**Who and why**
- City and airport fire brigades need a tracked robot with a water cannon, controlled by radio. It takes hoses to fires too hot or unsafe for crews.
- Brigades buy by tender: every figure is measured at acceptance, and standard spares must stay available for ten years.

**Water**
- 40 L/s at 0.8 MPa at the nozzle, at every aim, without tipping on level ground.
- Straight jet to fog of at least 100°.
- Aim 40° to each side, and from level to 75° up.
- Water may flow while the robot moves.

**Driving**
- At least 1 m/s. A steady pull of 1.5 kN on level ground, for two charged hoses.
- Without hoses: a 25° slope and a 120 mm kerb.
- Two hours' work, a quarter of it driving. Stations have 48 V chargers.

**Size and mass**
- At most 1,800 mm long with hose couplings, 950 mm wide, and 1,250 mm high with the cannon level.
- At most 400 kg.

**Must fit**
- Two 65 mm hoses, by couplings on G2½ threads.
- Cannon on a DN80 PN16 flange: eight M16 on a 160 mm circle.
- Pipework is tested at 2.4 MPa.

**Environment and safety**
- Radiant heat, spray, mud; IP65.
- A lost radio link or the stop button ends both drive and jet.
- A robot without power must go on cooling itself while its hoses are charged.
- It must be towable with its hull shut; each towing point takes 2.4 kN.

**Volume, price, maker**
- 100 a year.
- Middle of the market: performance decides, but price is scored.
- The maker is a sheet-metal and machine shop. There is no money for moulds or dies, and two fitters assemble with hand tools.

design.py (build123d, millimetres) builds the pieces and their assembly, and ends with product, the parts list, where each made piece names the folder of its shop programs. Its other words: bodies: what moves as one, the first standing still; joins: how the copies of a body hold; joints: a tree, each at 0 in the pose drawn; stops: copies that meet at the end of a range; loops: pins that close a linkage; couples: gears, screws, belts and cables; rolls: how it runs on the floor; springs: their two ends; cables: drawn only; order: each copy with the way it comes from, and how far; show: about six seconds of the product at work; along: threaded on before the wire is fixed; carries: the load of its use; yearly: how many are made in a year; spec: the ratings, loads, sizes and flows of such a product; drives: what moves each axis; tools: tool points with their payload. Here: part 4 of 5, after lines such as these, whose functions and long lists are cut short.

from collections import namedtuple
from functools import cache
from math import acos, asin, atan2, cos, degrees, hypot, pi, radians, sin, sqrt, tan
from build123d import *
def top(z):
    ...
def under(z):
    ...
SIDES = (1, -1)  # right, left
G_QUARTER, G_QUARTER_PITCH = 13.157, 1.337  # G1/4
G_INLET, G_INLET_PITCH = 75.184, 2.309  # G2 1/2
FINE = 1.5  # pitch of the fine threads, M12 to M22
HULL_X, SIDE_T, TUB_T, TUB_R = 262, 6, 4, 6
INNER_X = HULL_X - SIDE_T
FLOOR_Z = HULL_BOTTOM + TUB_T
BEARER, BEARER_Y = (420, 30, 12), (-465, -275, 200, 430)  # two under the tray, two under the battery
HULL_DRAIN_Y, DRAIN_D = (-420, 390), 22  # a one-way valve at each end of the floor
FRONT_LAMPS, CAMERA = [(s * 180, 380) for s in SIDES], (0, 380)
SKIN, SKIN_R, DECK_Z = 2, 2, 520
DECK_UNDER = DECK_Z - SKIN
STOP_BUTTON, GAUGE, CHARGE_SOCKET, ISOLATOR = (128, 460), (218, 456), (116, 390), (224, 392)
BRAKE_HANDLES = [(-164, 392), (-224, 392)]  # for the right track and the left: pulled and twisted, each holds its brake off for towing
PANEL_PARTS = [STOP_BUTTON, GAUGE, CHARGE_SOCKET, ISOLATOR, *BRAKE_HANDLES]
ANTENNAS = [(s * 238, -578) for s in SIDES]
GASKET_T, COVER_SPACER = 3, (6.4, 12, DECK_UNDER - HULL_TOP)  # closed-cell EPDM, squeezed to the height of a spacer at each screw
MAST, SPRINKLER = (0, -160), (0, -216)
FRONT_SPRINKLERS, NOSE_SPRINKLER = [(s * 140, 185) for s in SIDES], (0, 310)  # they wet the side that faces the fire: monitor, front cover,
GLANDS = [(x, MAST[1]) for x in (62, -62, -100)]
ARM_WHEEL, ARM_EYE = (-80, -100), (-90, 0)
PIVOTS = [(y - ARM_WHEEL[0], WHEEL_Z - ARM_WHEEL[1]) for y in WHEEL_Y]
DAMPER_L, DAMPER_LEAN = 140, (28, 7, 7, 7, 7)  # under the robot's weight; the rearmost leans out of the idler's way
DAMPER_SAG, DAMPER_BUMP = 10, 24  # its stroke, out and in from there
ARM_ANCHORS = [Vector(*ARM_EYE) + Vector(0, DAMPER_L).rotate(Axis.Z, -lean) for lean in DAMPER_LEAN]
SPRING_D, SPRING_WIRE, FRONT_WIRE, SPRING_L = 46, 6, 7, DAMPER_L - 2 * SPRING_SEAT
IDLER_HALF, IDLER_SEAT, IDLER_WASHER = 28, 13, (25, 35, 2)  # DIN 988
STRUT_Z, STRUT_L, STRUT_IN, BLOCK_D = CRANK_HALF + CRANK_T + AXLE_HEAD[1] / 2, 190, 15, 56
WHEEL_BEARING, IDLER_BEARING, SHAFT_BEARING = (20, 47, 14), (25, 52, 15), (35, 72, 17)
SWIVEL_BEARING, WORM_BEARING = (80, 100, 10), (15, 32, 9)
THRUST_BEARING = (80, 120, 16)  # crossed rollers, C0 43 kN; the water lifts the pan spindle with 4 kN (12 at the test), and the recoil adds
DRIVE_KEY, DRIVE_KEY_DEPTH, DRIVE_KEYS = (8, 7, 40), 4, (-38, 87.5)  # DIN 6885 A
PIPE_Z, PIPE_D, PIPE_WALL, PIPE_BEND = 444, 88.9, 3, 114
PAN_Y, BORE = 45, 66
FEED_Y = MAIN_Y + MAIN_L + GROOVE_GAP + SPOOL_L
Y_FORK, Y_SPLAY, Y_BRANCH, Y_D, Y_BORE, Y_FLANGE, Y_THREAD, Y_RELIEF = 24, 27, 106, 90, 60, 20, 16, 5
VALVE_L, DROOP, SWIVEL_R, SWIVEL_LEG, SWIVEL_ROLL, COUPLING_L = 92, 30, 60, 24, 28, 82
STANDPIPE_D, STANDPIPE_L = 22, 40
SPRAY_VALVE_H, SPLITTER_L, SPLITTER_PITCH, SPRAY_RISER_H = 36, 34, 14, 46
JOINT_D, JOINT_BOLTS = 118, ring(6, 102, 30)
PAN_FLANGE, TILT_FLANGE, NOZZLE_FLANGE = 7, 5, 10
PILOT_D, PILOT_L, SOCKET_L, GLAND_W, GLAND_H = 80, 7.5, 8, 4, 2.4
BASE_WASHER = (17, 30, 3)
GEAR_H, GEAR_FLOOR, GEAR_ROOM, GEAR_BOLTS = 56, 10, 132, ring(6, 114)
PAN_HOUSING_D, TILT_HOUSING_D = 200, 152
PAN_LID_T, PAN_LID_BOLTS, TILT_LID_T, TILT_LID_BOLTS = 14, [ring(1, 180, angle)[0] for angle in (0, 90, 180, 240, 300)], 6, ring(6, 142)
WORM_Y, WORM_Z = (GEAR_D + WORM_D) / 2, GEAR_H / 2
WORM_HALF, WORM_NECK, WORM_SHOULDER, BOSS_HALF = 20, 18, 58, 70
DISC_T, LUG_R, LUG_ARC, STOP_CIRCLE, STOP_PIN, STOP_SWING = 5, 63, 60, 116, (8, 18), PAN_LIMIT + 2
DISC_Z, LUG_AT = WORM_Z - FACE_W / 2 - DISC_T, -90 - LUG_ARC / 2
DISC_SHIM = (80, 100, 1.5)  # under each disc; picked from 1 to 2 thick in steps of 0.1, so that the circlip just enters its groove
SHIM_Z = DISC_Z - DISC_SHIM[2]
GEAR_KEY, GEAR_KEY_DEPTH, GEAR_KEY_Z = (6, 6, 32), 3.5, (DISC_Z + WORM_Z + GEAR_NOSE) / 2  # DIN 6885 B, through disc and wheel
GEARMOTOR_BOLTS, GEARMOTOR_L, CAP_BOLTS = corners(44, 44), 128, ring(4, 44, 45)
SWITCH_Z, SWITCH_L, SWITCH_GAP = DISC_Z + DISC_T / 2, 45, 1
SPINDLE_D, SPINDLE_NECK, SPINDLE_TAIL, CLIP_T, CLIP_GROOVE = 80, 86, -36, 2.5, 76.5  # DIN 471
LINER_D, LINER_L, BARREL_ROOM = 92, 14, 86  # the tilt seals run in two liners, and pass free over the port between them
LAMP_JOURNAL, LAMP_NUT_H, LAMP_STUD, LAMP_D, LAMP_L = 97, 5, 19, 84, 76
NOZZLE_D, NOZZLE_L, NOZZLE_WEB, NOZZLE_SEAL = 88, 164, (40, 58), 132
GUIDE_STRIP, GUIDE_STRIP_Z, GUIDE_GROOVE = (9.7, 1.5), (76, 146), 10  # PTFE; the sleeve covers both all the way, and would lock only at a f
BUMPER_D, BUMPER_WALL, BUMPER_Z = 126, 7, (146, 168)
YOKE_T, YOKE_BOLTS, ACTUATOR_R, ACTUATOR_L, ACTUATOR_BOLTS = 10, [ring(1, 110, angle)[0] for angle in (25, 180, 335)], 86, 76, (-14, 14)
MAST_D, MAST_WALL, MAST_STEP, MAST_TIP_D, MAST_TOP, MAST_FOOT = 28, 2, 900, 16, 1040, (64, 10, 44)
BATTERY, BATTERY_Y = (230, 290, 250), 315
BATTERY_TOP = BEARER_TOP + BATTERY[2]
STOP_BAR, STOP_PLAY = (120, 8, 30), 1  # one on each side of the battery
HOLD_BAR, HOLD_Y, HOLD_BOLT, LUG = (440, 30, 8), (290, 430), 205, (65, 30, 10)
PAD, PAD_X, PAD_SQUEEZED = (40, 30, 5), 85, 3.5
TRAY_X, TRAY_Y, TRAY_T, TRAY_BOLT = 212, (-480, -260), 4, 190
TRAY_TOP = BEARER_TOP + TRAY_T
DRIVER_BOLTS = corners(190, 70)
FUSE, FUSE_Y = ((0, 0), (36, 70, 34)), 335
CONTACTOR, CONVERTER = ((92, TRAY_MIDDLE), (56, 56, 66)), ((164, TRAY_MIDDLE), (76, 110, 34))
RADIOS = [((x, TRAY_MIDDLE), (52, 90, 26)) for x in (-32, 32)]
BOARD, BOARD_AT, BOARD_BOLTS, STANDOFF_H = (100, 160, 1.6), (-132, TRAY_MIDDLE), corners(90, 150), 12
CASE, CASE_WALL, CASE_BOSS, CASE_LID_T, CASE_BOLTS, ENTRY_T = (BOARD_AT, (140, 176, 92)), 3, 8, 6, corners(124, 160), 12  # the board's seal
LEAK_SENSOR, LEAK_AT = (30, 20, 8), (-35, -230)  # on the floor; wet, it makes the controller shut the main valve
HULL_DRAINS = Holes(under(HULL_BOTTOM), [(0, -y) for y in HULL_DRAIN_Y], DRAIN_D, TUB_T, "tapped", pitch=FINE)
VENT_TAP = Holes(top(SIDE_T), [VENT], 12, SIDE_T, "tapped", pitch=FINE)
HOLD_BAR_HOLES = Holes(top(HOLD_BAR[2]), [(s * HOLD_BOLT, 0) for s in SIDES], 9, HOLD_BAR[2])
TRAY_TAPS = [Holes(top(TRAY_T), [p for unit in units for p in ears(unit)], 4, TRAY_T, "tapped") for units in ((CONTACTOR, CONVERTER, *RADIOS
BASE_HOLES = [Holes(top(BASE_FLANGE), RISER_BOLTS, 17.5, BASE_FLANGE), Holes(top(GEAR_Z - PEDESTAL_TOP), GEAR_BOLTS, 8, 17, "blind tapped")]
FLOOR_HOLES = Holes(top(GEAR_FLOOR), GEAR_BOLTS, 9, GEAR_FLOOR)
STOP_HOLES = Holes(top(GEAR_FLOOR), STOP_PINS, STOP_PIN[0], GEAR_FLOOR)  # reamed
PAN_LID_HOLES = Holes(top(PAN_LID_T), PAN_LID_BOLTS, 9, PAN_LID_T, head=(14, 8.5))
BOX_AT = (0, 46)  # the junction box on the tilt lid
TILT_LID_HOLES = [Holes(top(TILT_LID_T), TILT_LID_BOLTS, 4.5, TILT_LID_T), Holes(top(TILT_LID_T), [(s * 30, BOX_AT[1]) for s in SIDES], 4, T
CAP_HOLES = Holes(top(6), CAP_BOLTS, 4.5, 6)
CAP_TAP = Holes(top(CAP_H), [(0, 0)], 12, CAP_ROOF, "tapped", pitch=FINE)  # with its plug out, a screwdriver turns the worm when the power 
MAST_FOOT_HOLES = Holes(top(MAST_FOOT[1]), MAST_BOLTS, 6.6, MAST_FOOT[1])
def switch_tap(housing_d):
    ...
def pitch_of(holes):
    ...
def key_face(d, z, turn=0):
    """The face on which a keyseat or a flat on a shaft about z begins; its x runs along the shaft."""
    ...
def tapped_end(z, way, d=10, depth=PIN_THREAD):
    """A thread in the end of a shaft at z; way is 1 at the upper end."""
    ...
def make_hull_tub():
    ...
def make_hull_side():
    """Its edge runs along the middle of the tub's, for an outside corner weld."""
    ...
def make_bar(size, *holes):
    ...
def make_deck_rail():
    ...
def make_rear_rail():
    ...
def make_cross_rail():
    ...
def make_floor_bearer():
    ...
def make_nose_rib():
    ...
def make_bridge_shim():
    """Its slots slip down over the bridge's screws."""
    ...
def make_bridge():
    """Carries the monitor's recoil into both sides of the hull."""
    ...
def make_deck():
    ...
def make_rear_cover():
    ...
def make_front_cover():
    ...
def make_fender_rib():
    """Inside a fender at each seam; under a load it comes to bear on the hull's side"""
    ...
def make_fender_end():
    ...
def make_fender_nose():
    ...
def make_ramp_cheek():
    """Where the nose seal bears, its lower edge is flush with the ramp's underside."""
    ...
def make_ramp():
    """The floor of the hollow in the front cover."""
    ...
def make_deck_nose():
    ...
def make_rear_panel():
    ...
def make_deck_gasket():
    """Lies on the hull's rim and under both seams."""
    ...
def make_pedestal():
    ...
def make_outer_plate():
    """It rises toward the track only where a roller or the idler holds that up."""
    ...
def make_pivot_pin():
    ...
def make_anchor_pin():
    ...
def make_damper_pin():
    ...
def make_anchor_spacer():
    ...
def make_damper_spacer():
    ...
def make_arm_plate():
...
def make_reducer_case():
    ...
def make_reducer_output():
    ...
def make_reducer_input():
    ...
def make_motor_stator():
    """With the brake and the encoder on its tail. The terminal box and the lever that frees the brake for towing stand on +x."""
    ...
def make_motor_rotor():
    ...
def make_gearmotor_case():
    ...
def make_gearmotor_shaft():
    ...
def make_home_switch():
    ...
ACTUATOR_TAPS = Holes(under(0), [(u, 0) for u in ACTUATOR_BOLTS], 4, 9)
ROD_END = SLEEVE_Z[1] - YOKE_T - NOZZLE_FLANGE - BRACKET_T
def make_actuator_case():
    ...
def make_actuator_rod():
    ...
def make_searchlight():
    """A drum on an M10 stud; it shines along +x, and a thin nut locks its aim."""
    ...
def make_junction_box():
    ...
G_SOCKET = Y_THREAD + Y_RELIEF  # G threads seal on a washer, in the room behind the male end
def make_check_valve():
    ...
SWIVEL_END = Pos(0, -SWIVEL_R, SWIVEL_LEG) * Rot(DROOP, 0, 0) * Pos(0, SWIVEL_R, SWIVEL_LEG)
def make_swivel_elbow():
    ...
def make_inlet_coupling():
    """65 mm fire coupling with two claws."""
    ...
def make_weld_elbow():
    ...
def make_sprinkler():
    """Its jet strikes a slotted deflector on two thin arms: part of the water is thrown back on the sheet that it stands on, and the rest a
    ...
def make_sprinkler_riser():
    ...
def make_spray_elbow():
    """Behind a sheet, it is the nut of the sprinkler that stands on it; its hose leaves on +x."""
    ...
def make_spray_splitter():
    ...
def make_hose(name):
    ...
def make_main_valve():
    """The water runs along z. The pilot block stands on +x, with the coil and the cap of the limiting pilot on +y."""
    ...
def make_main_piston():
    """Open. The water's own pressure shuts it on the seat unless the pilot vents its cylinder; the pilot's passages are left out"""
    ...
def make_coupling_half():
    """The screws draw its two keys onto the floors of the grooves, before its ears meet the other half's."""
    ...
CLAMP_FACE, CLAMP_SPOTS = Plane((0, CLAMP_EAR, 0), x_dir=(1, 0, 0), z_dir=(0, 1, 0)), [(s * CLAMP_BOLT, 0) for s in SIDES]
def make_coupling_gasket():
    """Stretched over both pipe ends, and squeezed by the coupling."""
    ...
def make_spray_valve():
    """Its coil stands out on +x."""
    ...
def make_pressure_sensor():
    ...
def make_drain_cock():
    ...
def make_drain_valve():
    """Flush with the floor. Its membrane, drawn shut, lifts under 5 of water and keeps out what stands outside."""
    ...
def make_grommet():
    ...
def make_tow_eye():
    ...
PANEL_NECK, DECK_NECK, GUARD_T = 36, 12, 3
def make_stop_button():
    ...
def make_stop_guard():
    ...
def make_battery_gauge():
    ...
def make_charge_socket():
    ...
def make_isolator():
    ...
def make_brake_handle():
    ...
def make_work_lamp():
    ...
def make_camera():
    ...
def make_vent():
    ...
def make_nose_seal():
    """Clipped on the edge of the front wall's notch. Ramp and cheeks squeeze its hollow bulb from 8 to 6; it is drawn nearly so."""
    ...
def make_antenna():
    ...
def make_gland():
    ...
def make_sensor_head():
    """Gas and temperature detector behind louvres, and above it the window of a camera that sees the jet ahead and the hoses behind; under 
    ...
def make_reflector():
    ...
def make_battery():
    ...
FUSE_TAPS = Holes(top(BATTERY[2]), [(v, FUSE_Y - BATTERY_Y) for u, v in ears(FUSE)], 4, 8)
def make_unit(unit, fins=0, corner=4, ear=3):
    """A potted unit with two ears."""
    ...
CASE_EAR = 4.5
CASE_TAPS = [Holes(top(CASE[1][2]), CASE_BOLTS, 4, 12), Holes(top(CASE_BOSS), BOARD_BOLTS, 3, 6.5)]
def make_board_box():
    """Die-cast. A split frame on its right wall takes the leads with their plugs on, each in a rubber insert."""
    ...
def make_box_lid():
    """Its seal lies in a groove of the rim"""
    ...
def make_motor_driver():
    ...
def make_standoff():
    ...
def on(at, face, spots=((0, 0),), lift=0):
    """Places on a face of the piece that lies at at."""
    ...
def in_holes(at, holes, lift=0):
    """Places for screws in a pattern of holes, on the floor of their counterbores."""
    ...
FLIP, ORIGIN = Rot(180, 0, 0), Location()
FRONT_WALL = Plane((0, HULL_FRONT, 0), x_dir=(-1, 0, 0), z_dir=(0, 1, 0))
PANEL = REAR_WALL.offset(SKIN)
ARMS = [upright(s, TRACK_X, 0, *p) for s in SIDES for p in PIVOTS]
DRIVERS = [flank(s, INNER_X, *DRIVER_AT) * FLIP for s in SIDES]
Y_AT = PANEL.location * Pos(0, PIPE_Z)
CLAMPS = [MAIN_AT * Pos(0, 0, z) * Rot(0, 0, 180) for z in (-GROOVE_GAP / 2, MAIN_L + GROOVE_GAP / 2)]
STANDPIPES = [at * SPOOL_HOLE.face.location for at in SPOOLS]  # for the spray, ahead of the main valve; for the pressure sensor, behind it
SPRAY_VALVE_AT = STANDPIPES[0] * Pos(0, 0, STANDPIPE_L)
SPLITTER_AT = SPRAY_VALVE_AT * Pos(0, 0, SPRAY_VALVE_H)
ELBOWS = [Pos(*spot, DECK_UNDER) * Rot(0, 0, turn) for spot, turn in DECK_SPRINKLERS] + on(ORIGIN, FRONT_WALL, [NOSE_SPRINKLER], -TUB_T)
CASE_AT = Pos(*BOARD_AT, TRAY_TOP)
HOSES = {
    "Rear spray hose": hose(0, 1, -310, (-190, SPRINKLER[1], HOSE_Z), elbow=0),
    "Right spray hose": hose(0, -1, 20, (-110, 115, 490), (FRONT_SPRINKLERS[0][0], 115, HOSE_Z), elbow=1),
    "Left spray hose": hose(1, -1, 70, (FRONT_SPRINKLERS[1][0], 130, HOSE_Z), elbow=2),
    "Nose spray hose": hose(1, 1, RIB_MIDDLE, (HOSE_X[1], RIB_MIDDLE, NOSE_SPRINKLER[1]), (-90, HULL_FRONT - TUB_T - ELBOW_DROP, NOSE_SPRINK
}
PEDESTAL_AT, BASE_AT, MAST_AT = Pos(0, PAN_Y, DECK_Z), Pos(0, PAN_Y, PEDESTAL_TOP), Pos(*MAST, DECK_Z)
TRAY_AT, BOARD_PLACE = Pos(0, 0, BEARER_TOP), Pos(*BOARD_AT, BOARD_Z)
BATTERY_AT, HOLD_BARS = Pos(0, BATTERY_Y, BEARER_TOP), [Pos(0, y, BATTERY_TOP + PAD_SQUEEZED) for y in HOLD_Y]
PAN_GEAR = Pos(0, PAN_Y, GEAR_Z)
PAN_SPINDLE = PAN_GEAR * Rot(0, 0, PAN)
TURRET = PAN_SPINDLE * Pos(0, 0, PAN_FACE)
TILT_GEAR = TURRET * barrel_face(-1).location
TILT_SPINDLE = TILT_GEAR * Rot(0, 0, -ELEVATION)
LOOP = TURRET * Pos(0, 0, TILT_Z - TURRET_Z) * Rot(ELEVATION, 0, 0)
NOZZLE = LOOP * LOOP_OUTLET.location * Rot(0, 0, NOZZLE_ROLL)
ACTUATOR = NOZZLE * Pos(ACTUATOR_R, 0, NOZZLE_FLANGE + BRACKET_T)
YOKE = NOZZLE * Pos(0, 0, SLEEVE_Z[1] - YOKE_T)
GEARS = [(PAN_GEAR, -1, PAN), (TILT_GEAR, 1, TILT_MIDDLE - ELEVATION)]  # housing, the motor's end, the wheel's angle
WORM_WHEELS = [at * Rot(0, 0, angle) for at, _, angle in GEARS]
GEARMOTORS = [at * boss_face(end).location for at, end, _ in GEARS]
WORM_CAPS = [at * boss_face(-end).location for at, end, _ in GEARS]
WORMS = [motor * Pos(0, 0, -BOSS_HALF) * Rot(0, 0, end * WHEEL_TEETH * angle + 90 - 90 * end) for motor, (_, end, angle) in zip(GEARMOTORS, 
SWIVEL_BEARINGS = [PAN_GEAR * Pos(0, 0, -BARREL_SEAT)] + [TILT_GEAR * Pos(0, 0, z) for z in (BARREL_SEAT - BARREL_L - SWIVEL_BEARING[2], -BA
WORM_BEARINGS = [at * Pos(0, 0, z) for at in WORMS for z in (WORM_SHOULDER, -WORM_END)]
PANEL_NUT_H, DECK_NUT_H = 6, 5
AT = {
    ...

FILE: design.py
    "Coupling half": [at * Rot(0, 0, turn) for at in CLAMPS for turn in (0, 180)],
    "Coupling screw": [p for at in CLAMPS for p in on(at, CLAMP_FACE, CLAMP_SPOTS)],
    "Coupling nut": [p for at in CLAMPS for p in on(at * Rot(0, 0, 180), CLAMP_FACE, CLAMP_SPOTS)],
    "Feed pipe": [Pos(0, FEED_Y, PIPE_Z)],
    "Weld elbow": [Pos(0, PAN_Y - PIPE_BEND, PIPE_Z)],
    "Riser flange": [Pos(0, PAN_Y, PIPE_Z + PIPE_BEND)],
    "Standpipe": STANDPIPES,
    "Pressure sensor": [STANDPIPES[1] * Pos(0, 0, STANDPIPE_L)],
    "Grommet": on(ORIGIN, top(DECK_UNDER), [MAST]),
    "Spray valve": [SPRAY_VALVE_AT],
    "Spray splitter": [SPLITTER_AT],
    **{name: [ORIGIN] for name in HOSES},
    "Spray elbow": ELBOWS,
    "Sprinkler riser": [Pos(*SPRINKLER, DECK_Z)],
    "Sprinkler": [Pos(*SPRINKLER, DECK_Z + SPRAY_RISER_H), *on(ORIGIN, top(DECK_Z), FRONT_SPRINKLERS), *on(ORIGIN, FRONT_WALL, [NOSE_SPRINKLER])],
    "Joint O-ring": [at * Pos(0, 0, GLAND_W / 2) for at in (Y_AT, TURRET, LOOP * LOOP_INLET.location * FLIP, NOZZLE * FLIP)],

    "Monitor base": [BASE_AT],
    "Base O-ring": [BASE_AT * Pos(0, 0, BASE_SEAL_Z + GLAND_W / 2)],
    "Base washer": in_holes(BASE_AT, BASE_HOLES[0]),
    "Base screw": in_holes(BASE_AT, BASE_HOLES[0], BASE_WASHER[2]),
    "Pan housing": [PAN_GEAR],
    "Tilt housing": [TILT_GEAR],
    "Floor screw": [p for at, *_ in GEARS for p in in_holes(at, FLOOR_HOLES)],
    "Stop pin": [p for at, *_ in GEARS for p in in_holes(at, STOP_HOLES, 1 - GEAR_FLOOR)],
    "Pan lid": [PAN_GEAR * Pos(0, 0, GEAR_H)],
    "Pan lid screw": in_holes(PAN_GEAR * Pos(0, 0, GEAR_H), PAN_LID_HOLES),
    "Tilt lid": [TILT_GEAR * Pos(0, 0, GEAR_H)],
    "Tilt lid screw": in_holes(TILT_GEAR * Pos(0, 0, GEAR_H), TILT_LID_HOLES[0]),
    "Lamp seal": [TILT_GEAR * Pos(0, 0, GEAR_H + TILT_LID_T + 5 - LAMP_SEAL[2])],
    "Pan spindle": [PAN_SPINDLE],
    "Pan spacer": [PAN_SPINDLE * Pos(0, 0, SPACER_Z)],
    "Tilt spacer": [TILT_SPINDLE * Pos(0, 0, SPACER_Z)],
    "Neck O-ring": [PAN_SPINDLE * Pos(0, 0, NECK_SEAL_Z + GLAND_W / 2)],
    "Tilt spindle": [TILT_SPINDLE],
    "Spindle O-ring": [at * Pos(0, 0, z + GLAND_W / 2) for at, z in ((PAN_SPINDLE, PAN_SEAL_Z), *[(TILT_SPINDLE, z) for z in TILT_SEALS_Z])],
    "Swivel bearing inner": SWIVEL_BEARINGS,
    "Swivel bearing outer": SWIVEL_BEARINGS,
    "Thrust bearing inner": [PAN_GEAR * Pos(0, 0, UPPER_BEARING_Z)],
    "Thrust bearing outer": [PAN_GEAR * Pos(0, 0, UPPER_BEARING_Z)],
    "Worm wheel": [at * Pos(0, 0, WORM_Z) for at in WORM_WHEELS],
    "Stop disc": [at * Pos(0, 0, DISC_Z) for at in WORM_WHEELS],
    "Disc shim": [at * Pos(0, 0, SHIM_Z) for at in WORM_WHEELS],

    "Wheel key": [at * key_face(SPINDLE_D, GEAR_KEY_Z).location for at in WORM_WHEELS],
    "Circlip": [at * Pos(0, 0, z) for at, z in zip(WORM_WHEELS, (SHIM_Z - CLIP_T, TILT_CLIP_Z))],
    "Worm": WORMS,
    "Worm bearing inner": WORM_BEARINGS,
    "Worm bearing outer": WORM_BEARINGS,
    "Worm cap": WORM_CAPS,
    "Cap screw": [p for at in WORM_CAPS for p in in_holes(at, CAP_HOLES)],
    "Pan gearmotor": GEARMOTORS[:1],
    "Pan gearmotor shaft": [WORMS[0] * Pos(0, 0, BOSS_HALF)],
    "Tilt gearmotor": GEARMOTORS[1:],
    "Tilt gearmotor shaft": [WORMS[1] * Pos(0, 0, BOSS_HALF)],
    "Gearmotor screw": [p for at in GEARMOTORS for p in on(at, top(8), GEARMOTOR_BOLTS)],
    "Home switch": [at * switch_tap(2 * (LUG_R + SWITCH_GAP + SWITCH_L)).face.location for at, *_ in GEARS],
    "Switch nut": [at * switch_tap(d).face.location for at, d in ((PAN_GEAR, PAN_HOUSING_D), (TILT_GEAR, TILT_HOUSING_D))],
    "Turret": [TURRET],
    "Seal liner": [TURRET * barrel_face(s).offset(-BEARING_RELIEF[1] - LINER_L / 2).location for s in SIDES],
    "Loop": [LOOP],
    "Turret screw": on(PAN_SPINDLE, under(PAN_FACE - PAN_FLANGE), JOINT_BOLTS),
    "Loop screw": on(TILT_SPINDLE, top(TILT_FACE + TILT_FLANGE), JOINT_BOLTS),
    "Nozzle screw": on(NOZZLE, top(NOZZLE_FLANGE), JOINT_BOLTS[1:-1]),
    "Lamp nut": [TILT_SPINDLE * Pos(0, 0, LAMP_JOURNAL)],
    "Searchlight": [TILT_SPINDLE * Pos(0, 0, LAMP_JOURNAL + LAMP_NUT_H)],
    "Junction box": [TILT_GEAR * Pos(*BOX_AT, GEAR_H + TILT_LID_T)],
    "Box screw": in_holes(TILT_GEAR * Pos(0, 0, GEAR_H), TILT_LID_HOLES[1], 3),
    "Nozzle body": [NOZZLE],
    "Baffle": [NOZZLE],
    "Stream shaper": [NOZZLE * Pos(0, 0, -PILOT_L)],
    "Guide strip": [NOZZLE * Pos(0, 0, z + (GUIDE_GROOVE - GUIDE_STRIP[0]) / 2) for z in GUIDE_STRIP_Z],
    "Sleeve O-ring": [NOZZLE * Pos(0, 0, NOZZLE_SEAL + GLAND_W / 2)],
    "Pattern sleeve": [NOZZLE],
    "Nozzle bumper": [NOZZLE * Pos(0, 0, BUMPER_Z[0])],
    "Sleeve yoke": [YOKE],
    "Yoke screw": [at * FLIP for at in on(YOKE, top(0), YOKE_BOLTS)],
    "Actuator bracket": [NOZZLE * Pos(0, 0, NOZZLE_FLANGE)],
    "Bracket screw": on(NOZZLE, top(NOZZLE_FLANGE + BRACKET_T), BRACKET_BOLTS),
    "Actuator case": [ACTUATOR],
    "Actuator rod": [ACTUATOR],
    "Actuator screw": in_holes(ACTUATOR, ACTUATOR_TAPS, BRACKET_T),
    "Rod screw": in_holes(YOKE, YOKE_HOLES[1]),

    "Mast foot": [MAST_AT],
    "Mast tube": [MAST_AT * Pos(0, 0, MAST_SEAT)],
    "Mast tip": [Pos(*MAST, MAST_STEP)],
    "Mast screw": in_holes(MAST_AT, MAST_FOOT_HOLES),
    "Sensor head": [Pos(*MAST, MAST_TOP)],
    "Antenna": on(ORIGIN, top(DECK_Z), ANTENNAS),
    "Gland": on(ORIGIN, top(DECK_Z), GLANDS),
    "Deck nut": on(ORIGIN, top(DECK_UNDER - DECK_NUT_H), ANTENNAS + GLANDS),
    "Stop guard": on(ORIGIN, PANEL, [STOP_BUTTON]),
    "Stop button": on(ORIGIN, PANEL, [STOP_BUTTON], GUARD_T),
    "Battery gauge": on(ORIGIN, PANEL, [GAUGE]),
    "Charge socket": on(ORIGIN, PANEL, [CHARGE_SOCKET]),
    "Isolator": on(ORIGIN, PANEL, [ISOLATOR]),
    "Brake handle": on(ORIGIN, PANEL, BRAKE_HANDLES),
    "Work lamp": on(ORIGIN, FRONT_WALL, FRONT_LAMPS),
    "Camera": on(ORIGIN, FRONT_WALL, [CAMERA]),
    "Panel nut": on(ORIGIN, PANEL, PANEL_PARTS, -SKIN - PANEL_NUT_H) + on(ORIGIN, FRONT_WALL, [*FRONT_LAMPS, CAMERA], -TUB_T - PANEL_NUT_H),

    "Battery": [BATTERY_AT],
    "Battery stop": [Pos(0, BATTERY_Y, FLOOR_Z) * Rot(0, 0, 90 * k) * Pos(0, BATTERY[1 - k % 2] / 2 + STOP_PLAY + STOP_BAR[1] / 2) for k in range(4)],
    "Battery lug": [at * Rot(0, 0, 90 - 90 * s) * Pos(INNER_X - LUG[0] / 2, 0, -LUG[2]) for s in SIDES for at in HOLD_BARS],
    "Battery bar": HOLD_BARS,
    "Battery pad": [at * Pos(s * PAD_X, 0, -PAD[2]) for at in HOLD_BARS for s in SIDES],
    "Bar screw": [p for at in HOLD_BARS for p in in_holes(at, HOLD_BAR_HOLES)],
    "Tray": [TRAY_AT],
    "Tray screw": on(TRAY_AT, top(TRAY_T), [(s * TRAY_BOLT, y) for s in SIDES for y in BEARER_Y[:2]]),
    "Fuse block": [Pos(0, FUSE_Y, BATTERY_TOP) * Rot(0, 0, 90)],
    "Fuse screw": in_holes(BATTERY_AT, FUSE_TAPS, 3),
    "Contactor": [Pos(*CONTACTOR[0], TRAY_TOP)],
    "Converter": [Pos(*CONVERTER[0], TRAY_TOP)],
    "Command radio": [Pos(*RADIOS[0][0], TRAY_TOP)],
    "Video radio": [Pos(*RADIOS[1][0], TRAY_TOP)],
    "Unit screw": in_holes(TRAY_AT, TRAY_TAPS[0], 3),
    "Board box": [CASE_AT],
    "Ear screw": in_holes(TRAY_AT, TRAY_TAPS[1], CASE_EAR),
    "Box lid": [CASE_AT * Pos(0, 0, CASE[1][2])],
    "Box lid screw": in_holes(CASE_AT, CASE_TAPS[0], CASE_LID_T),
    "Leak sensor": [Pos(*LEAK_AT, FLOOR_Z)],
    "Standoff": in_holes(CASE_AT, CASE_TAPS[1]),
    "Controller board": [BOARD_PLACE],
    "Board screw": on(BOARD_PLACE, top(BOARD[2]), BOARD_BOLTS),
    "Motor driver": DRIVERS,
    "Driver screw": [p for at in DRIVERS for p in on(at, top(6), DRIVER_BOLTS)],
}

# Stainless. Those that pass the hull or a housing have a sealing and locking patch (DIN 267-28); all others, the struts and the baffle go in with thread locker.
SCREWS = {
    "Bridge screw": "ISO4017 M8x16", "Inner pin screw": "ISO4017 M10x20", "Outer pin screw": "ISO4017 M10x20", "Arm screw": "ISO4017 M10x20", "End screw": "ISO4017 M10x20",
    "Deck screw": "ISO7380 M6x10", "Cover screw": "ISO7380 M6x12", "Panel screw": "ISO7380 M4x6", "Pedestal screw": "ISO4762 M8x20",
    "Motor screw": "ISO4762 M8x20", "Housing screw": "ISO4762 M10x30", "Sprocket screw": "ISO4762 M8x30", "Pipe screw": "ISO4762 M8x30",
    "Floor screw": "ISO7380 M8x25", "Pan lid screw": "ISO4762 M8x20", "Tilt lid screw": "ISO4762 M4x12", "Cap screw": "ISO4762 M4x12", "Gearmotor screw": "ISO4762 M5x16",
    "Turret screw": "ISO4762 M6x16", "Loop screw": "ISO4762 M6x14", "Nozzle screw": "ISO4762 M6x20", "Box screw": "ISO4762 M4x8", "Yoke screw": "ISO4762 M4x16", "Bracket screw": "ISO4762 M6x30", "Actuator screw": "ISO4762 M4x16",
    "Rod screw": "ISO4762 M6x20", "Mast screw": "ISO4762 M6x20", "Bar screw": "ISO4762 M8x16", "Fuse screw": "ISO4762 M4x8", "Tray screw": "ISO4762 M6x12", "Unit screw": "ISO4762 M4x8",
    "Board screw": "ISO4762 M3x6", "Driver screw": "ISO4762 M6x12", "Base screw": "ISO4762 M16x50", "Roller screw": "ISO4762 M6x25", "Coupling screw": "ISO4017 M10x40",
    "Ear screw": "ISO4762 M4x8", "Box lid screw": "ISO4762 M4x16",
}


def copies(name, piece=None):
    piece = make_screw(SCREWS[name]) if piece is None else piece
    return [at * piece for at in AT[name]]


if __name__ == "__main__":
    assembly = Compound(children=[
        *copies("Hull tub", make_hull_tub()),  # Hull tub
        *copies("Hull side", make_hull_side()),  # Hull side
        *copies("Floor bearer", make_floor_bearer()),  # Floor bearer
        *copies("Deck rail", make_deck_rail()),  # Deck rail
        *copies("Rear rail", make_rear_rail()),  # Rear rail
        *copies("Cross rail", make_cross_rail()),  # Cross rail
        *copies("Nose rib", make_nose_rib()),  # Nose rib
        *copies("Drain valve", make_drain_valve()),  # Drain valve
        *copies("Vent", make_vent()),  # Vent
        *copies("Screw plug", make_screw_plug()),  # Screw plug
        *copies("Bridge", make_bridge()),  # Bridge
        *copies("Bridge shim", make_bridge_shim()),  # Bridge shim
        *copies("Bridge screw"),  # Bridge screw
        *copies("Tow eye", make_tow_eye()),  # Tow eye
        *copies("Tow eye washer", make_washer(*EYE_WASHER)),  # Tow eye washer
        *copies("Tow eye nut", make_full_nut(12)),  # Tow eye nut
        *copies("Deck", make_deck()),  # Deck
        *copies("Rear cover", make_rear_cover()),  # Rear cover
        *copies("Front cover", make_front_cover()),  # Front cover
        *copies("Fender rib", make_fender_rib()),  # Fender rib
        *copies("Fender end", make_fender_end()),  # Fender end
        *copies("Fender nose", make_fender_nose()),  # Fender nose
        *copies("Deck nose", make_deck_nose()),  # Deck nose
        *copies("Ramp", make_ramp()),  # Ramp
        *copies("Ramp cheek", make_ramp_cheek()),  # Ramp cheek
        *copies("Reflector", make_reflector()),  # Reflector
        *copies("Deck gasket", make_deck_gasket()),  # Deck gasket
        *copies("Nose seal", make_nose_seal()),  # Nose seal
        *copies("Cover spacer", make_washer(*COVER_SPACER)),  # Cover spacer
        *copies("Cover screw"),  # Cover screw
        *copies("Deck screw"),  # Deck screw
        *copies("Rear panel", make_rear_panel()),  # Rear panel
        *copies("Panel screw"),  # Panel screw
        *copies("Pedestal", make_pedestal()),  # Pedestal
        *copies("Pedestal screw"),  # Pedestal screw
        *copies("Track", make_track()),  # Track
        *copies("Outer plate", make_outer_plate()),  # Outer plate
        *copies("Pivot pin", make_pivot_pin()),  # Pivot pin
        *copies("Anchor pin", make_anchor_pin()),  # Anchor pin
        *copies("Anchor spacer", make_anchor_spacer()),  # Anchor spacer
        *copies("Inner pin washer", make_washer(*PIN_WASHER)),  # Inner pin washer
        *copies("Inner pin screw"),  # Inner pin screw
        *copies("Outer pin washer", make_washer(*PIN_WASHER)),  # Outer pin washer
        *copies("Outer pin screw"),  # Outer pin screw
        *copies("Arm plate", make_arm_plate()),  # Arm plate
        *copies("Arm sleeve", make_arm_sleeve()),  # Arm sleeve
        *copies("Front sleeve", make_front_sleeve()),  # Front sleeve
        *copies("Kerb roller", make_kerb_roller()),  # Kerb roller
        *copies("Roller screw"),  # Roller screw
        *copies("Arm bush", make_arm_bush()),  # Arm bush
        *copies("Arm screw"),  # Arm screw
        *copies("Wheel axle", make_wheel_axle()),  # Wheel axle
        *copies("Road wheel", make_road_wheel()),  # Road wheel
        *copies("Wheel bearing inner", make_inner_ring(WHEEL_BEARING)),  # Wheel bearing inner
        *copies("Wheel bearing outer", make_outer_ring(WHEEL_BEARING)),  # Wheel bearing outer
        *copies("Wheel spacer", make_wheel_spacer()),  # Wheel spacer
        *copies("Damper pin", make_damper_pin()),  # Damper pin
        *copies("Damper spacer", make_damper_spacer()),  # Damper spacer
        *copies("Damper body", make_damper_body()),  # Damper body
        *copies("Damper rod", make_damper_rod()),  # Damper rod
        *copies("Suspension spring", make_suspension_spring(SPRING_WIRE)),  # Suspension spring
        *copies("Front damper body", make_damper_body()),  # Front damper body
        *copies("Front damper rod", make_damper_rod()),  # Front damper rod
        *copies("Front spring", make_suspension_spring(FRONT_WIRE)),  # Front spring
        *copies("Return roller", make_return_roller()),  # Return roller
        *copies("Crank sleeve", make_crank_sleeve()),  # Crank sleeve
        *copies("Crank roller", make_crank_roller()),  # Crank roller
        *copies("Crank plate", make_crank_plate()),  # Crank plate
        *copies("Idler axle", make_idler_axle()),  # Idler axle
        *copies("Idler washer", make_washer(*IDLER_WASHER)),  # Idler washer
        *copies("Tension block", make_tension_block()),  # Tension block
        *copies("Tension screw", make_threaded_rod(12, STRUT_L)),  # Tension screw
        *copies("Tension nut", make_full_nut(12)),  # Tension nut
        *copies("Idler", make_idler()),  # Idler
        *copies("Idler bearing inner", make_inner_ring(IDLER_BEARING)),  # Idler bearing inner
        *copies("Idler bearing outer", make_outer_ring(IDLER_BEARING)),  # Idler bearing outer
        *copies("Idler spacer", make_idler_spacer()),  # Idler spacer
        *copies("End washer", make_end_washer()),  # End washer
        *copies("End screw"),  # End screw
        *copies("Reducer case", make_reducer_case()),  # Reducer case
        *copies("Reducer output", make_reducer_output()),  # Reducer output
        *copies("Reducer input", make_reducer_input()),  # Reducer input
        *copies("Motor stator", make_motor_stator()),  # Motor stator
        *copies("Motor rotor", make_motor_rotor()),  # Motor rotor
        *copies("Motor screw"),  # Motor screw
        *copies("Bearing housing", make_bearing_housing()),  # Bearing housing
        *copies("Housing screw"),  # Housing screw
        *copies("Shaft bearing inner", make_inner_ring(SHAFT_BEARING)),  # Shaft bearing inner
        *copies("Shaft bearing outer", make_outer_ring(SHAFT_BEARING)),  # Shaft bearing outer
        *copies("Shaft seal", make_lip_seal(SHAFT_SEAL)),  # Shaft seal
        *copies("Output shaft", make_output_shaft()),  # Output shaft
        *copies("Drive key", make_key(DRIVE_KEY, DRIVE_KEY_DEPTH)),  # Drive key
        *copies("Sprocket hub", make_sprocket_hub()),  # Sprocket hub
        *copies("Sprocket", make_sprocket()),  # Sprocket
        *copies("Sprocket screw"),  # Sprocket screw
        *copies("Inlet Y", make_inlet_y()),  # Inlet Y
        *copies("Valve washer", make_washer(*VALVE_WASHER)),  # Valve washer
        *copies("Check valve", make_check_valve()),  # Check valve
        *copies("Swivel elbow", make_swivel_elbow()),  # Swivel elbow
        *copies("Inlet coupling", make_inlet_coupling()),  # Inlet coupling
        *copies("Drain cock", make_drain_cock()),  # Drain cock
        *copies("Pipe flange", make_pipe_flange()),  # Pipe flange
        *copies("Pipe screw"),  # Pipe screw
        *copies("Pipe spool", make_pipe_spool()),  # Pipe spool
        *copies("Main valve", make_main_valve()),  # Main valve
        *copies("Main piston", make_main_piston()),  # Main piston
        *copies("Coupling gasket", make_coupling_gasket()),  # Coupling gasket
        *copies("Coupling half", make_coupling_half()),  # Coupling half
        *copies("Coupling screw"),  # Coupling screw
        *copies("Coupling nut", make_full_nut(10)),  # Coupling nut
        *copies("Feed pipe", make_feed_pipe()),  # Feed pipe
        *copies("Weld elbow", make_weld_elbow()),  # Weld elbow
        *copies("Riser flange", make_riser_flange()),  # Riser flange
        *copies("Standpipe", make_standpipe()),  # Standpipe
        *copies("Pressure sensor", make_pressure_sensor()),  # Pressure sensor
        *copies("Grommet", make_grommet()),  # Grommet
        *copies("Spray valve", make_spray_valve()),  # Spray valve
        *copies("Spray splitter", make_spray_splitter()),  # Spray splitter
        *copies("Rear spray hose", make_hose("Rear spray hose")),  # Rear spray hose
        *copies("Right spray hose", make_hose("Right spray hose")),  # Right spray hose
        *copies("Left spray hose", make_hose("Left spray hose")),  # Left spray hose
        *copies("Nose spray hose", make_hose("Nose spray hose")),  # Nose spray hose
        *copies("Spray elbow", make_spray_elbow()),  # Spray elbow
        *copies("Sprinkler riser", make_sprinkler_riser()),  # Sprinkler riser
        *copies("Sprinkler", make_sprinkler()),  # Sprinkler
        *copies("Joint O-ring", make_o_ring(80)),  # Joint O-ring
        *copies("Monitor base", make_monitor_base()),  # Monitor base
        *copies("Base O-ring", make_o_ring(95)),  # Base O-ring
        *copies("Base washer", make_washer(*BASE_WASHER)),  # Base washer
        *copies("Base screw"),  # Base screw
        *copies("Pan housing", make_pan_housing()),  # Pan housing
        *copies("Tilt housing", make_tilt_housing()),  # Tilt housing
        *copies("Floor screw"),  # Floor screw
        *copies("Stop pin", make_stop_pin()),  # Stop pin
        *copies("Pan lid", make_pan_lid()),  # Pan lid
        *copies("Pan lid screw"),  # Pan lid screw
        *copies("Tilt lid", make_tilt_lid()),  # Tilt lid
        *copies("Tilt lid screw"),  # Tilt lid screw
        *copies("Lamp seal", make_lip_seal(LAMP_SEAL)),  # Lamp seal
        *copies("Pan spindle", make_pan_spindle()),  # Pan spindle
        *copies("Pan spacer", make_pan_spacer()),  # Pan spacer
        *copies("Tilt spacer", make_tilt_spacer()),  # Tilt spacer
        *copies("Neck O-ring", make_o_ring(81)),  # Neck O-ring
        *copies("Tilt spindle", make_tilt_spindle()),  # Tilt spindle
        *copies("Spindle O-ring", make_o_ring(75)),  # Spindle O-ring
        *copies("Swivel bearing inner", make_swivel_ring()),  # Swivel bearing inner
        *copies("Swivel bearing outer", make_outer_ring(SWIVEL_BEARING)),  # Swivel bearing outer
        *copies("Thrust bearing inner", make_inner_ring(THRUST_BEARING)),  # Thrust bearing inner
        *copies("Thrust bearing outer", make_outer_ring(THRUST_BEARING)),  # Thrust bearing outer
        *copies("Worm wheel", make_worm_wheel()),  # Worm wheel
        *copies("Stop disc", make_stop_disc()),  # Stop disc
        *copies("Disc shim", make_washer(*DISC_SHIM)),  # Disc shim
        *copies("Wheel key", make_wheel_key()),  # Wheel key
        *copies("Circlip", make_circlip()),  # Circlip
        *copies("Worm", make_worm()),  # Worm
        *copies("Worm bearing inner", make_inner_ring(WORM_BEARING)),  # Worm bearing inner
        *copies("Worm bearing outer", make_outer_ring(WORM_BEARING)),  # Worm bearing outer
        *copies("Worm cap", make_worm_cap()),  # Worm cap
        *copies("Cap screw"),  # Cap screw
        *copies("Pan gearmotor", make_gearmotor_case()),  # Pan gearmotor
        *copies("Pan gearmotor shaft", make_gearmotor_shaft()),  # Pan gearmotor shaft
        *copies("Tilt gearmotor", make_gearmotor_case()),  # Tilt gearmotor
        *copies("Tilt gearmotor shaft", make_gearmotor_shaft()),  # Tilt gearmotor shaft
        *copies("Gearmotor screw"),  # Gearmotor screw
        *copies("Home switch", make_home_switch()),  # Home switch
        *copies("Switch nut", make_nut(8, 13, 4)),  # Switch nut
        *copies("Turret", make_turret()),  # Turret
        *copies("Seal liner", make_seal_liner()),  # Seal liner
        *copies("Loop", make_loop()),  # Loop
        *copies("Turret screw"),  # Turret screw
        *copies("Loop screw"),  # Loop screw
        *copies("Nozzle screw"),  # Nozzle screw
        *copies("Lamp nut", make_nut(10, HEXAGONS[10][0], LAMP_NUT_H)),  # Lamp nut
        *copies("Searchlight", make_searchlight()),  # Searchlight
        *copies("Junction box", make_junction_box()),  # Junction box
        *copies("Box screw"),  # Box screw
        *copies("Nozzle body", make_nozzle_body()),  # Nozzle body
        *copies("Baffle", make_baffle()),  # Baffle
        *copies("Stream shaper", make_stream_shaper()),  # Stream shaper
        *copies("Guide strip", make_guide_strip()),  # Guide strip
        *copies("Sleeve O-ring", make_o_ring(83)),  # Sleeve O-ring
        *copies("Pattern sleeve", make_pattern_sleeve()),  # Pattern sleeve
        *copies("Nozzle bumper", make_nozzle_bumper()),  # Nozzle bumper
        *copies("Sleeve yoke", make_sleeve_yoke()),  # Sleeve yoke
        *copies("Yoke screw"),  # Yoke screw
        *copies("Actuator bracket", make_actuator_bracket()),  # Actuator bracket
        *copies("Bracket screw"),  # Bracket screw
        *copies("Actuator case", make_actuator_case()),  # Actuator case
        *copies("Actuator rod", make_actuator_rod()),  # Actuator rod
        *copies("Actuator screw"),  # Actuator screw
        *copies("Rod screw"),  # Rod screw
        *copies("Mast foot", make_mast_foot()),  # Mast foot
        *copies("Mast tube", make_mast_tube()),  # Mast tube
        *copies("Mast tip", make_mast_tip()),  # Mast tip
        *copies("Mast screw"),  # Mast screw
        *copies("Sensor head", make_sensor_head()),  # Sensor head
        *copies("Antenna", make_antenna()),  # Antenna
        *copies("Gland", make_gland()),  # Gland
        *copies("Deck nut", make_nut(16, 20, DECK_NUT_H)),  # Deck nut
        *copies("Stop guard", make_stop_guard()),  # Stop guard
        *copies("Stop button", make_stop_button()),  # Stop button
        *copies("Battery gauge", make_battery_gauge()),  # Battery gauge
        *copies("Charge socket", make_charge_socket()),  # Charge socket
        *copies("Isolator", make_isolator()),  # Isolator
        *copies("Brake handle", make_brake_handle()),  # Brake handle
        *copies("Work lamp", make_work_lamp()),  # Work lamp
        *copies("Camera", make_camera()),  # Camera

        *copies("Panel nut", make_nut(22, 27, PANEL_NUT_H)),  # Panel nut
        *copies("Battery", make_battery()),  # Battery
        *copies("Battery stop", make_battery_stop()),  # Battery stop
        *copies("Battery lug", make_battery_lug()),  # Battery lug
        *copies("Battery bar", make_battery_bar()),  # Battery bar
        *copies("Battery pad", make_bar(PAD)),  # Battery pad
        *copies("Bar screw"),  # Bar screw
        *copies("Tray", make_tray()),  # Tray
        *copies("Tray screw"),  # Tray screw
        *copies("Fuse block", make_unit(FUSE)),  # Fuse block
        *copies("Fuse screw"),  # Fuse screw
        *copies("Contactor", make_unit(CONTACTOR, corner=24)),  # Contactor
        *copies("Converter", make_unit(CONVERTER, fins=7)),  # Converter
        *copies("Command radio", make_unit(RADIOS[0])),  # Command radio
        *copies("Video radio", make_unit(RADIOS[1])),  # Video radio
        *copies("Unit screw"),  # Unit screw
        *copies("Board box", make_board_box()),  # Board box
        *copies("Ear screw"),  # Ear screw
        *copies("Box lid", make_box_lid()),  # Box lid
        *copies("Box lid screw"),  # Box lid screw
        *copies("Leak sensor", make_bar(LEAK_SENSOR)),  # Leak sensor
        *copies("Standoff", make_standoff()),  # Standoff
        *copies("Controller board", make_controller_board()),  # Controller board
        *copies("Board screw"),  # Board screw
        *copies("Motor driver", make_motor_driver()),  # Motor driver
        *copies("Driver screw"),  # Driver screw
    ])


# The product

def all_of(*pieces):
    return [f"{piece}-{k + 1}" for piece in pieces for k in range(len(AT[piece]))]


def share(k, parts, *pieces):
    """The k-th of so many equal shares of each piece's copies."""
    return [name for piece in pieces for n in [len(AT[piece]) // parts] for name in all_of(piece)[k * n:(k + 1) * n]]


def some(piece, *numbers):
    return [f"{piece}-{n}" for n in numbers]


def point(at, x=0, y=0, z=0):
    return [round(v, 4) for v in (at * Pos(x, y, z)).position]


def way(at, x=0, y=0, z=1):
    return [round(v, 6) for v in (at * Pos(x, y, z)).position - at.position]


def made(material, finish, *pieces):
    return {piece: {"folder": piece.lower().replace(" ", "_"), "material": material, "finish": finish} for piece in pieces}


def bought(name, finish, material, grams, *threads):
    return {"bought": name, "finish": finish, "material": material, "grams": grams, **({"threads": list(threads)} if threads else {})}


def thread(male, d, pitch, z0, z1, at=ORIGIN):
    return {"male": male, "d": d, "pitch": pitch, "from": point(at, z=z0), "to": point(at, z=z1)}


def tapped(*patterns):
    return [thread(False, h.d, pitch_of(h), 0, -h.depth, at) for h in patterns for at in on(ORIGIN, h.face, h.spots)]


RED, BLACK, STEEL, STAINLESS, ALLOY = "#c0202c paint", "black paint", "mild steel S235", "stainless steel 304", "aluminium 6061-T6"
PALE = "#d9d9d2 paint"
PANEL_THREAD, LAMP_THREAD = thread(True, 22, FINE, 0, -16), thread(True, 10, 1.5, 0, -LAMP_STUD)
TRACK_MOTOR = "brushless motor 48 V 1500 W 3000 rpm, with encoder and 10 N m spring-applied brake with hand release for a pull cable"
REDUCER = "right-angle planetary reducer 25:1, 260 N m, hollow output 30"
DAMPER, FRONT_DAMPER = [f"coil-over damper {DAMPER_L + DAMPER_SAG} x {DAMPER_SAG + DAMPER_BUMP}, {spring}, adjustable" for spring in ("25 N/mm, preload 40 N, rising to 75 from 13 of stroke", "60 N/mm, preload 70 N")]
MAIN_VALVE = "axial pressure-reducing and shut-off valve DN80 PN16, grooved ends, proportional pilot 24 V 10 W, shut without current, outlet limited to 0.8 MPa, IP67"
PAN_MOTOR, TILT_MOTOR = [f"geared DC motor 24 V {watts} W, {ratio}:1, with encoder and tang shaft, IP67" for watts, ratio in ((50, 27), (35, 40))]
PATTERN_ACTUATOR = "linear actuator 24 V 24 W 1000 N, 20 stroke, self-locking, with end switches, IP67"  # it moves the sleeve out of full fog, against the water

PIECES = {
    **made(STEEL, BLACK, "Hull tub", "Hull side", "Floor bearer", "Deck rail", "Rear rail", "Battery stop", "Battery lug", "Bridge", "Cross rail", "Nose rib"),
    **made("steel DC01", RED, "Deck", "Rear cover", "Front cover", "Fender rib", "Fender end", "Fender nose", "Deck nose", "Ramp", "Ramp cheek", "Rear panel"),
    **made(STEEL, RED, "Mast foot"),
    **made("structural steel S355", RED, "Mast tube", "Mast tip"),
    **made("aluminium A356", RED, "Pedestal", "Inlet Y", "Turret", "Loop"),
    **made("rubber EPDM", "black rubber", "Nozzle bumper"),
    **made("foam", "black rubber", "Deck gasket"),
    **made(ALLOY, PALE, "Outer plate", "Road wheel"),
    **made(STEEL, PALE, "Arm plate", "Arm sleeve", "Front sleeve"),
    **made(ALLOY, "clear anodised", "Worm cap", "Pattern sleeve", "Pan spacer", "Tilt spacer"),
    **made(ALLOY, "black anodised", "Idler", "Bearing housing", "Monitor base", "Pan housing", "Tilt housing", "Pan lid", "Tilt lid", "Nozzle body", "Sleeve yoke", "Actuator bracket"),
    **made("steel C45", "zinc steel", "Pivot pin", "Wheel axle", "End washer", "Idler axle"),
    **made("alloy steel 42CrMo4", "zinc steel", "Anchor pin", "Damper pin"),
    **made(STEEL, "zinc steel", "Anchor spacer", "Damper spacer", "Wheel spacer", "Idler spacer", "Tension block", "Tray", "Battery bar", "Bridge shim"),
    **made(STEEL, BLACK, "Crank plate", "Crank sleeve"),
    **made("structural steel S355", "zinc steel", "Stop disc"),
    **made("case-hardening steel 16MnCr5", "blackened steel", "Worm"),
    **made("steel C45", BLACK, "Sprocket hub", "Sprocket"),
    **made("alloy steel 42CrMo4", "blackened steel", "Output shaft"),
    **made("phosphor bronze", "bronze", "Arm bush"),
    **made("acetal (POM)", "white plastic", "Return roller"),
    **made("acetal (POM)", "black plastic", "Kerb roller", "Crank roller"),
    **made(STAINLESS, "stainless steel", "Pipe flange", "Pipe spool", "Feed pipe", "Riser flange", "Standpipe"),
    **made(ALLOY, "dark grey anodised", "Baffle", "Pan spindle", "Tilt spindle", "Seal liner"),
    **made("FR4", "green", "Controller board"),
    **{name: {"bought": f"{standard} A2", "finish": "stainless steel"} for name, standard in SCREWS.items()},
    **{name: {"bought": standard, "material": STAINLESS, "finish": "stainless steel"}
       for name, standard in (("Tow eye nut", "ISO4032 M12"), ("Tension nut", "ISO4032 M12"), ("Lamp nut", "ISO4035 M10"), ("Tension screw", f"ROD M12x{STRUT_L}"),
                              ("Coupling nut", "ISO4032 M10"), ("Base washer", "ISO7089 M16"), ("Stop pin", "ISO2338 {}x{}".format(*STOP_PIN)))},
    **{f"{end} pin washer": bought("washer DIN 7349 10.5 x 25 x 4 A2", "stainless steel", STAINLESS, 13) for end in ("Inner", "Outer")},
    "Idler washer": bought("support washer DIN 988 25 x 35 x 2", "steel", "spring steel", 7),
    "Disc shim": bought("shim ring DIN 988 80 x 100 x 1.5", "steel", "spring steel", 33),
    "Worm wheel": bought("throated worm wheel, module 2, 56 teeth, for a right-hand single start of 24, CuSn12Ni, bore 80 with keyway", "bronze", "phosphor bronze", 880),
    "Drain valve": bought("one-way bilge drain valve M22 x 1.5, with sealing ring, IP67 from outside", "stainless steel", STAINLESS, 30, thread(True, DRAIN_D, FINE, 0, -TUB_T)),
    "Screw plug": bought("screw plug DIN 908 M12 x 1.5 A2, with sealing ring", "stainless steel", STAINLESS, 13, thread(True, 12, FINE, 0, -PLUG_THREAD)),
    "Guide strip": {**bought("guide tape 9.7 x 1.5, cut to length", "brown plastic", "PTFE", 9), "flexible": True},
    "Stream shaper": bought("six-vane stream shaper insert for a 2.5 inch waterway", "black plastic", "PA6-GF30", 34),
    "Tow eye washer": bought("washer DIN 440 13.5 x 44 x 4 A2", "stainless steel", STAINLESS, 43),
    "Cover spacer": bought("spacer washer 6.4 x 12 x 2", "stainless steel", STAINLESS, 1.3),
    "Valve washer": bought("hose washer 75 x 60 x 6", "black rubber", "rubber EPDM", 11),
    "Nose seal": bought("clip-on edge seal with an 8 mm bulb", "black rubber", "rubber EPDM", 35),
    "Battery pad": bought("self-adhesive foam pad 40 x 30 x 5", "black rubber", "foam", 1),
    "Vent": bought("membrane vent M12 x 1.5, IP67", "stainless steel", STAINLESS, 12, thread(True, VENT_TAP.d, FINE, 0, -SIDE_T)),
    "Neck O-ring": {"bought": "ORING 81x3"},
    "Joint O-ring": {"bought": "ORING 80x3"}, "Base O-ring": {"bought": "ORING 95x3"}, "Spindle O-ring": {"bought": "ORING 75x3"}, "Sleeve O-ring": {"bought": "ORING 83x3"},
    "Gland": {"bought": "GLAND M16", "finish": "nickel"},
    **{f"Worm bearing {half}": {"bought": "BEARING 6002"} for half in ("inner", "outer")},
    **{f"Wheel bearing {half}": bought("ball bearing 6204-2RS C4 20 x 47 x 14", "steel", "bearing steel 100Cr6", grams) for half, grams in (("inner", 32), ("outer", 76))},
    **{f"Idler bearing {half}": bought("ball bearing 6205-2RS C4 25 x 52 x 15", "steel", "bearing steel 100Cr6", grams) for half, grams in (("inner", 42), ("outer", 88))},
    **{f"Shaft bearing {half}": bought("ball bearing 6207-2RS 35 x 72 x 17", "steel", "bearing steel 100Cr6", grams) for half, grams in (("inner", 90), ("outer", 200))},
    **{f"Swivel bearing {half}": bought("stainless ball bearing 61816-2RS 80 x 100 x 10", "stainless steel", "stainless steel 420", grams) for half, grams in (("inner", 55), ("outer", 95))},
    **{f"Thrust bearing {half}": bought("sealed crossed roller bearing 80 x 120 x 16", "steel", "bearing steel 100Cr6", grams) for half, grams in (("inner", 220), ("outer", 480))},
    "Shaft seal": bought("double-lip shaft seal 35 x 55 x 8", "black rubber", "rubber NBR", 20),
    "Lamp seal": bought("shaft seal 25 x 35 x 7", "black rubber", "rubber NBR", 6),
    "Drive key": bought("parallel key DIN 6885 A 8 x 7 x 40", "steel", "steel C45", 17),
    "Wheel key": bought("parallel key DIN 6885 B 6 x 6 x 32", "steel", "steel C45", 9),
    "Circlip": {**bought("circlip DIN 471 80 x 2.5", "stainless steel", "stainless spring steel 301", 34), "flexible": True},
    "Track": bought("rubber track 150 x 60 x 46, steel cores, flame-retardant", "black rubber", "rubber NR", 14000),
    "Damper body": bought(DAMPER, "dark grey paint", STEEL, 290), "Damper rod": bought(DAMPER, "chrome", "steel C45", 190), "Suspension spring": bought(DAMPER, "black paint", "spring steel", 290),
    "Front damper body": bought(FRONT_DAMPER, "dark grey paint", STEEL, 290), "Front damper rod": bought(FRONT_DAMPER, "chrome", "steel C45", 190), "Front spring": bought(FRONT_DAMPER, "black paint", "spring steel", 330),
    "Reducer case": bought(REDUCER, "dark grey paint", "aluminium A356", 7600, *tapped(*REDUCER_TAPS)),
    "Reducer output": bought(REDUCER, "steel", "alloy steel 42CrMo4", 1400), "Reducer input": bought(REDUCER, "steel", "alloy steel 42CrMo4", 700),
    "Motor stator": bought(TRACK_MOTOR, BLACK, "aluminium A356", 6800), "Motor rotor": bought(TRACK_MOTOR, "steel", "steel C45", 2400),
    "Pan gearmotor": bought(PAN_MOTOR, BLACK, ALLOY, 750), "Pan gearmotor shaft": bought(PAN_MOTOR, "steel", "steel C45", 220),
    "Tilt gearmotor": bought(TILT_MOTOR, BLACK, ALLOY, 750), "Tilt gearmotor shaft": bought(TILT_MOTOR, "steel", "steel C45", 220),
    "Actuator case": bought(PATTERN_ACTUATOR, BLACK, ALLOY, 550, *tapped(ACTUATOR_TAPS)),
    "Actuator rod": bought(PATTERN_ACTUATOR, "stainless steel", STAINLESS, 65, thread(False, 6, 1, ROD_END, ROD_END - 13)),
    "Home switch": bought("inductive proximity switch M8 x 1, 24 V, 2 mm on all metals", "nickel", STAINLESS, 20, thread(True, 8, 1, 0, -SWITCH_L)),
    "Searchlight": bought("LED searchlight 24 V 20 W, IP67", BLACK, "aluminium A380", 520, LAMP_THREAD),
    "Junction box": bought("junction box with five keyed M8 and M12 sockets, IP67", "black plastic", "PA6-GF30", 60),
    "Check valve": bought("check valve G2 1/2 PN16", "dark grey paint", ALLOY, 700, thread(True, G_INLET, G_INLET_PITCH, 0, -Y_THREAD), thread(False, G_INLET, G_INLET_PITCH, VALVE_L, VALVE_L - G_SOCKET)),
    "Swivel elbow": bought("anti-twist swivel elbow G2 1/2 PN16", BLACK, ALLOY, 650, thread(True, G_INLET, G_INLET_PITCH, 0, -Y_THREAD), thread(True, G_INLET, G_INLET_PITCH, 0, Y_THREAD, SWIVEL_END)),
    "Inlet coupling": bought("fire coupling KD65, female thread 2.5 inch BSP", "dark grey anodised", ALLOY, 450, thread(False, G_INLET, G_INLET_PITCH, 0, G_SOCKET)),
    "Weld elbow": bought("butt-weld elbow DN80 90 deg long radius, 88.9 x 3", "stainless steel", STAINLESS, 1150),
    "Main valve": bought(MAIN_VALVE, "blue paint", "stainless steel 316", 5600), "Main piston": bought(MAIN_VALVE, "stainless steel", "stainless steel 316", 500),
    "Coupling half": bought("half of a rigid clamp coupling for grooved pipe DN80, 3.4 MPa", "zinc steel", "ductile iron", 620),
    "Coupling gasket": bought("gasket for a grooved pipe coupling DN80", "black rubber", "rubber EPDM", 70),
    "Spray splitter": bought("splitter G1/4 to four push-in sockets 8, 25 bar", "nickel", "brass CW617N", 160, thread(True, G_QUARTER, G_QUARTER_PITCH, 0, -10)),
    **{name: {**bought("pressure hose 8 x 1, 25 bar, cut to length", "black plastic", "PA12", round(0.023 * Polyline(*line).wire().length)), "flexible": True} for name, line in HOSES.items()},
    "Spray elbow": bought("elbow, female G1/4 to push-in socket 8, 25 bar", "nickel", "brass CW617N", 45, thread(False, G_QUARTER, G_QUARTER_PITCH, 0, -10)),
    "Sprinkler riser": bought("extension nipple G1/4 x 46, with sealing ring", "brass", "brass CW617N", 90,
                              thread(True, G_QUARTER, G_QUARTER_PITCH, 0, -10), thread(False, G_QUARTER, G_QUARTER_PITCH, SPRAY_RISER_H, SPRAY_RISER_H - 12)),
    "Spray valve": bought("solenoid valve G1/4 with strainer, normally open, 24 V 6 W, 16 bar, IP67", "brass", "brass CW617N", 230,
                          thread(True, G_QUARTER, G_QUARTER_PITCH, 0, -10), thread(False, G_QUARTER, G_QUARTER_PITCH, SPRAY_VALVE_H, SPRAY_VALVE_H - 12)),
    "Pressure sensor": bought("pressure transmitter G1/4, 0 to 2.5 MPa, 24 V, 4 to 20 mA", "stainless steel", STAINLESS, 80, thread(True, G_QUARTER, G_QUARTER_PITCH, 0, -10)),
    "Sprinkler": bought("open sprinkler G1/4, spherical pattern, 9 L/min at 0.8 MPa, with sealing ring", "brass", "brass CW617N", 40, thread(True, G_QUARTER, G_QUARTER_PITCH, 0, -10)),
    "Drain cock": bought("drain cock G1/4", "brass", "brass CW617N", 70, thread(True, G_QUARTER, G_QUARTER_PITCH, 0, -10)),
    "Grommet": bought("grommet 22 in 28", "black rubber", "rubber EPDM", 4),
    "Tow eye": bought("eye bolt DIN 580 M12", RED, "steel C45", 160, thread(True, 12, 1.75, 0, -20)),
    "Reflector": bought("self-adhesive reflector 18 x 46", "white plastic", "acrylic", 5),
    "Stop guard": bought("guard collar for a 22 mm stop button", "yellow plastic", "PC", 12),
    "Stop button": bought("emergency stop button 22 mm, two break contacts, 24 V 10 A", "red plastic", "PC", 60, PANEL_THREAD),
    "Battery gauge": bought("battery gauge 48 V, IP67", "#b9b83c plastic", "PC", 60, PANEL_THREAD),
    "Charge socket": bought("charging socket 58 V 20 A with cap, IP67", "grey plastic", "PA6-GF30", 70, PANEL_THREAD),
    "Isolator": bought("battery isolator switch 48 V 150 A", "black plastic", "PA6-GF30", 130, PANEL_THREAD),
    "Brake handle": bought("twist-lock pull handle with boot and 5 mm Bowden cable, 30 stroke", "black plastic", STAINLESS, 220, PANEL_THREAD),
    "Work lamp": bought("LED work lamp 24 V 30 W, IP67", "aluminium", "aluminium A380", 300, PANEL_THREAD),
    "Camera": bought("camera 24 V 2 W, IP67", BLACK, ALLOY, 110, PANEL_THREAD),
    "Antenna": bought("whip antenna on an M16 bulkhead base", "black plastic", "PA6", 70, thread(True, 16, FINE, 0, -DECK_NECK)),
    "Sensor head": bought("all-round camera with gas and temperature detector 24 V 3 W, IP67", BLACK, ALLOY, 240, thread(False, MAST_THREAD_D, FINE, 0, MAST_THREAD + 4)),
    "Switch nut": bought("lock nut M8 x 1", "nickel", "brass C360", 3, thread(False, 8, 1, 0, 4)),
    "Deck nut": bought("lock nut M16 x 1.5", "nickel", "brass C360", 7, thread(False, 16, FINE, 0, DECK_NUT_H)),
    "Panel nut": bought("lock nut M22 x 1.5", "nickel", "brass C360", 13, thread(False, 22, FINE, 0, PANEL_NUT_H)),
    "Battery": bought("LiFePO4 battery 48 V 60 Ah with two handles, capped posts, protection board, thermistors and fused charging plug", "blue paint", STEEL, 28000, *tapped(FUSE_TAPS)),
    "Fuse block": bought("fuse 125 A 58 V in its sealed holder", "black plastic", "PA6-GF30 V0", 150),
    "Contactor": bought("contactor 48 V 200 A with precharge, coil 24 V 4 W, IP67", "black plastic", "PA6-GF30 V0", 430),
    "Converter": bought("DC converter 48 V to 24 V 15 A, fused, IP67", "aluminium", "aluminium A380", 550),
    "Command radio": bought("command radio receiver 24 V 2 W, with a relay contact 24 V 2 A that opens when the link is lost, IP67", "dark grey paint", ALLOY, 160),
    "Video radio": bought("video radio transmitter 24 V 8 W, IP67", "dark grey paint", ALLOY, 180),
    "Motor driver": bought("brushless motor driver 48 V 40 A, 80 A peak, with brake output and CAN, IP65", "blue anodised", ALLOY, 1300),
    "Board box": bought("die-cast box 176 x 140 x 92 with a split cable entry frame, IP67", "grey paint", "aluminium A380", 1000, *tapped(*CASE_TAPS)),
    "Box lid": bought("lid with seal for the die-cast box 176 x 140", "grey paint", "aluminium A380", 280),
    "Leak sensor": bought("self-adhesive leak sensor 24 V 0.2 W, IP68", "black plastic", "PA6", 12),
    "Standoff": bought("hexagon spacer M3 x 12, male and female", "brass", "brass C360", 3, thread(True, 3, 0.5, 0, -6), thread(False, 3, 0.5, STANDOFF_H, STANDOFF_H - 7)),
}
# Threads between made pieces, and those, mostly fine, that bought parts screw into
PIECES["Baffle"]["threads"] = [thread(True, 12, 1.75, *BAFFLE_THREAD)]
PIECES["Nozzle body"]["threads"] = tapped(NOZZLE_TAP)
PIECES["Tilt spindle"]["threads"] = tapped(tapped_end(LAMP_JOURNAL, 1))
PIECES["Hull side"]["threads"] = tapped(VENT_TAP)
PIECES["Hull tub"]["threads"] = tapped(HULL_DRAINS)
PIECES["Worm cap"]["threads"] = tapped(CAP_TAP)
PIECES["Pan housing"]["threads"] = tapped(switch_tap(PAN_HOUSING_D))
PIECES["Tilt housing"]["threads"] = tapped(switch_tap(TILT_HOUSING_D))

SIDE_NAMES, ARM_COUNT = ("right", "left"), len(ARMS)
ACROSS, UP, DOWN, FORWARD, BACK = [1, 0, 0], [0, 0, 1], [0, 0, -1], [0, 1, 0], [0, -1, 0]
BODIES, JOINTS, JOINS, STOPS, LOOPS, COUPLES, SPRINGS, DRIVEN = {"hull": []}, [], [], [], [], [], [], []


def moving(name, kind, parent, at, axis, members, **more):
    """A body and the joint that carries it."""
    BODIES[name] = members
    JOINTS.append({"name": name, "type": kind, "on": parent, "moves": name, "at": at, "axis": axis, **more})


def join(how, ones, others):
    """Joins each of ones to the one other, or pair by pair."""
    JOINS.extend([one, other, how] for one, other in zip(ones, others * len(ones) if len(others) == 1 else others))


def arm_name(k):
    return f"{SIDE_NAMES[k // len(PIVOTS)]} arm {k % len(PIVOTS) + 1}"


def arm_swing(k, stroke):
    """How far an arm turns while its damper goes in by stroke."""
    eye, anchor = hypot(*ARM_EYE), ARM_ANCHORS[k % len(PIVOTS)].length
    drawn, moved = [degrees(acos((eye ** 2 + anchor ** 2 - length ** 2) / (2 * eye * anchor))) for length in (DAMPER_L, DAMPER_L - stroke)]
    return round(drawn - moved, 2)


FRONT_KINDS = {"Arm sleeve": "Front sleeve", "Damper body": "Front damper body", "Damper rod": "Front damper rod", "Suspension spring": "Front spring"}


def of_arm(k, *pieces):
    """An arm's copies of these pieces; of some, the front arms have their own kind."""
    side, n = divmod(k, len(PIVOTS))
    front = n == len(PIVOTS) - 1
    return [name for piece in pieces for name in (share(k, ARM_COUNT, piece) if piece not in FRONT_KINDS else some(FRONT_KINDS[piece], side + 1) if front else some(piece, k - side + 1))]


def bushes(k):
    """Of an arm; those of the two cranks come after the arms'."""
    return share(k, ARM_COUNT + 2, "Arm bush")
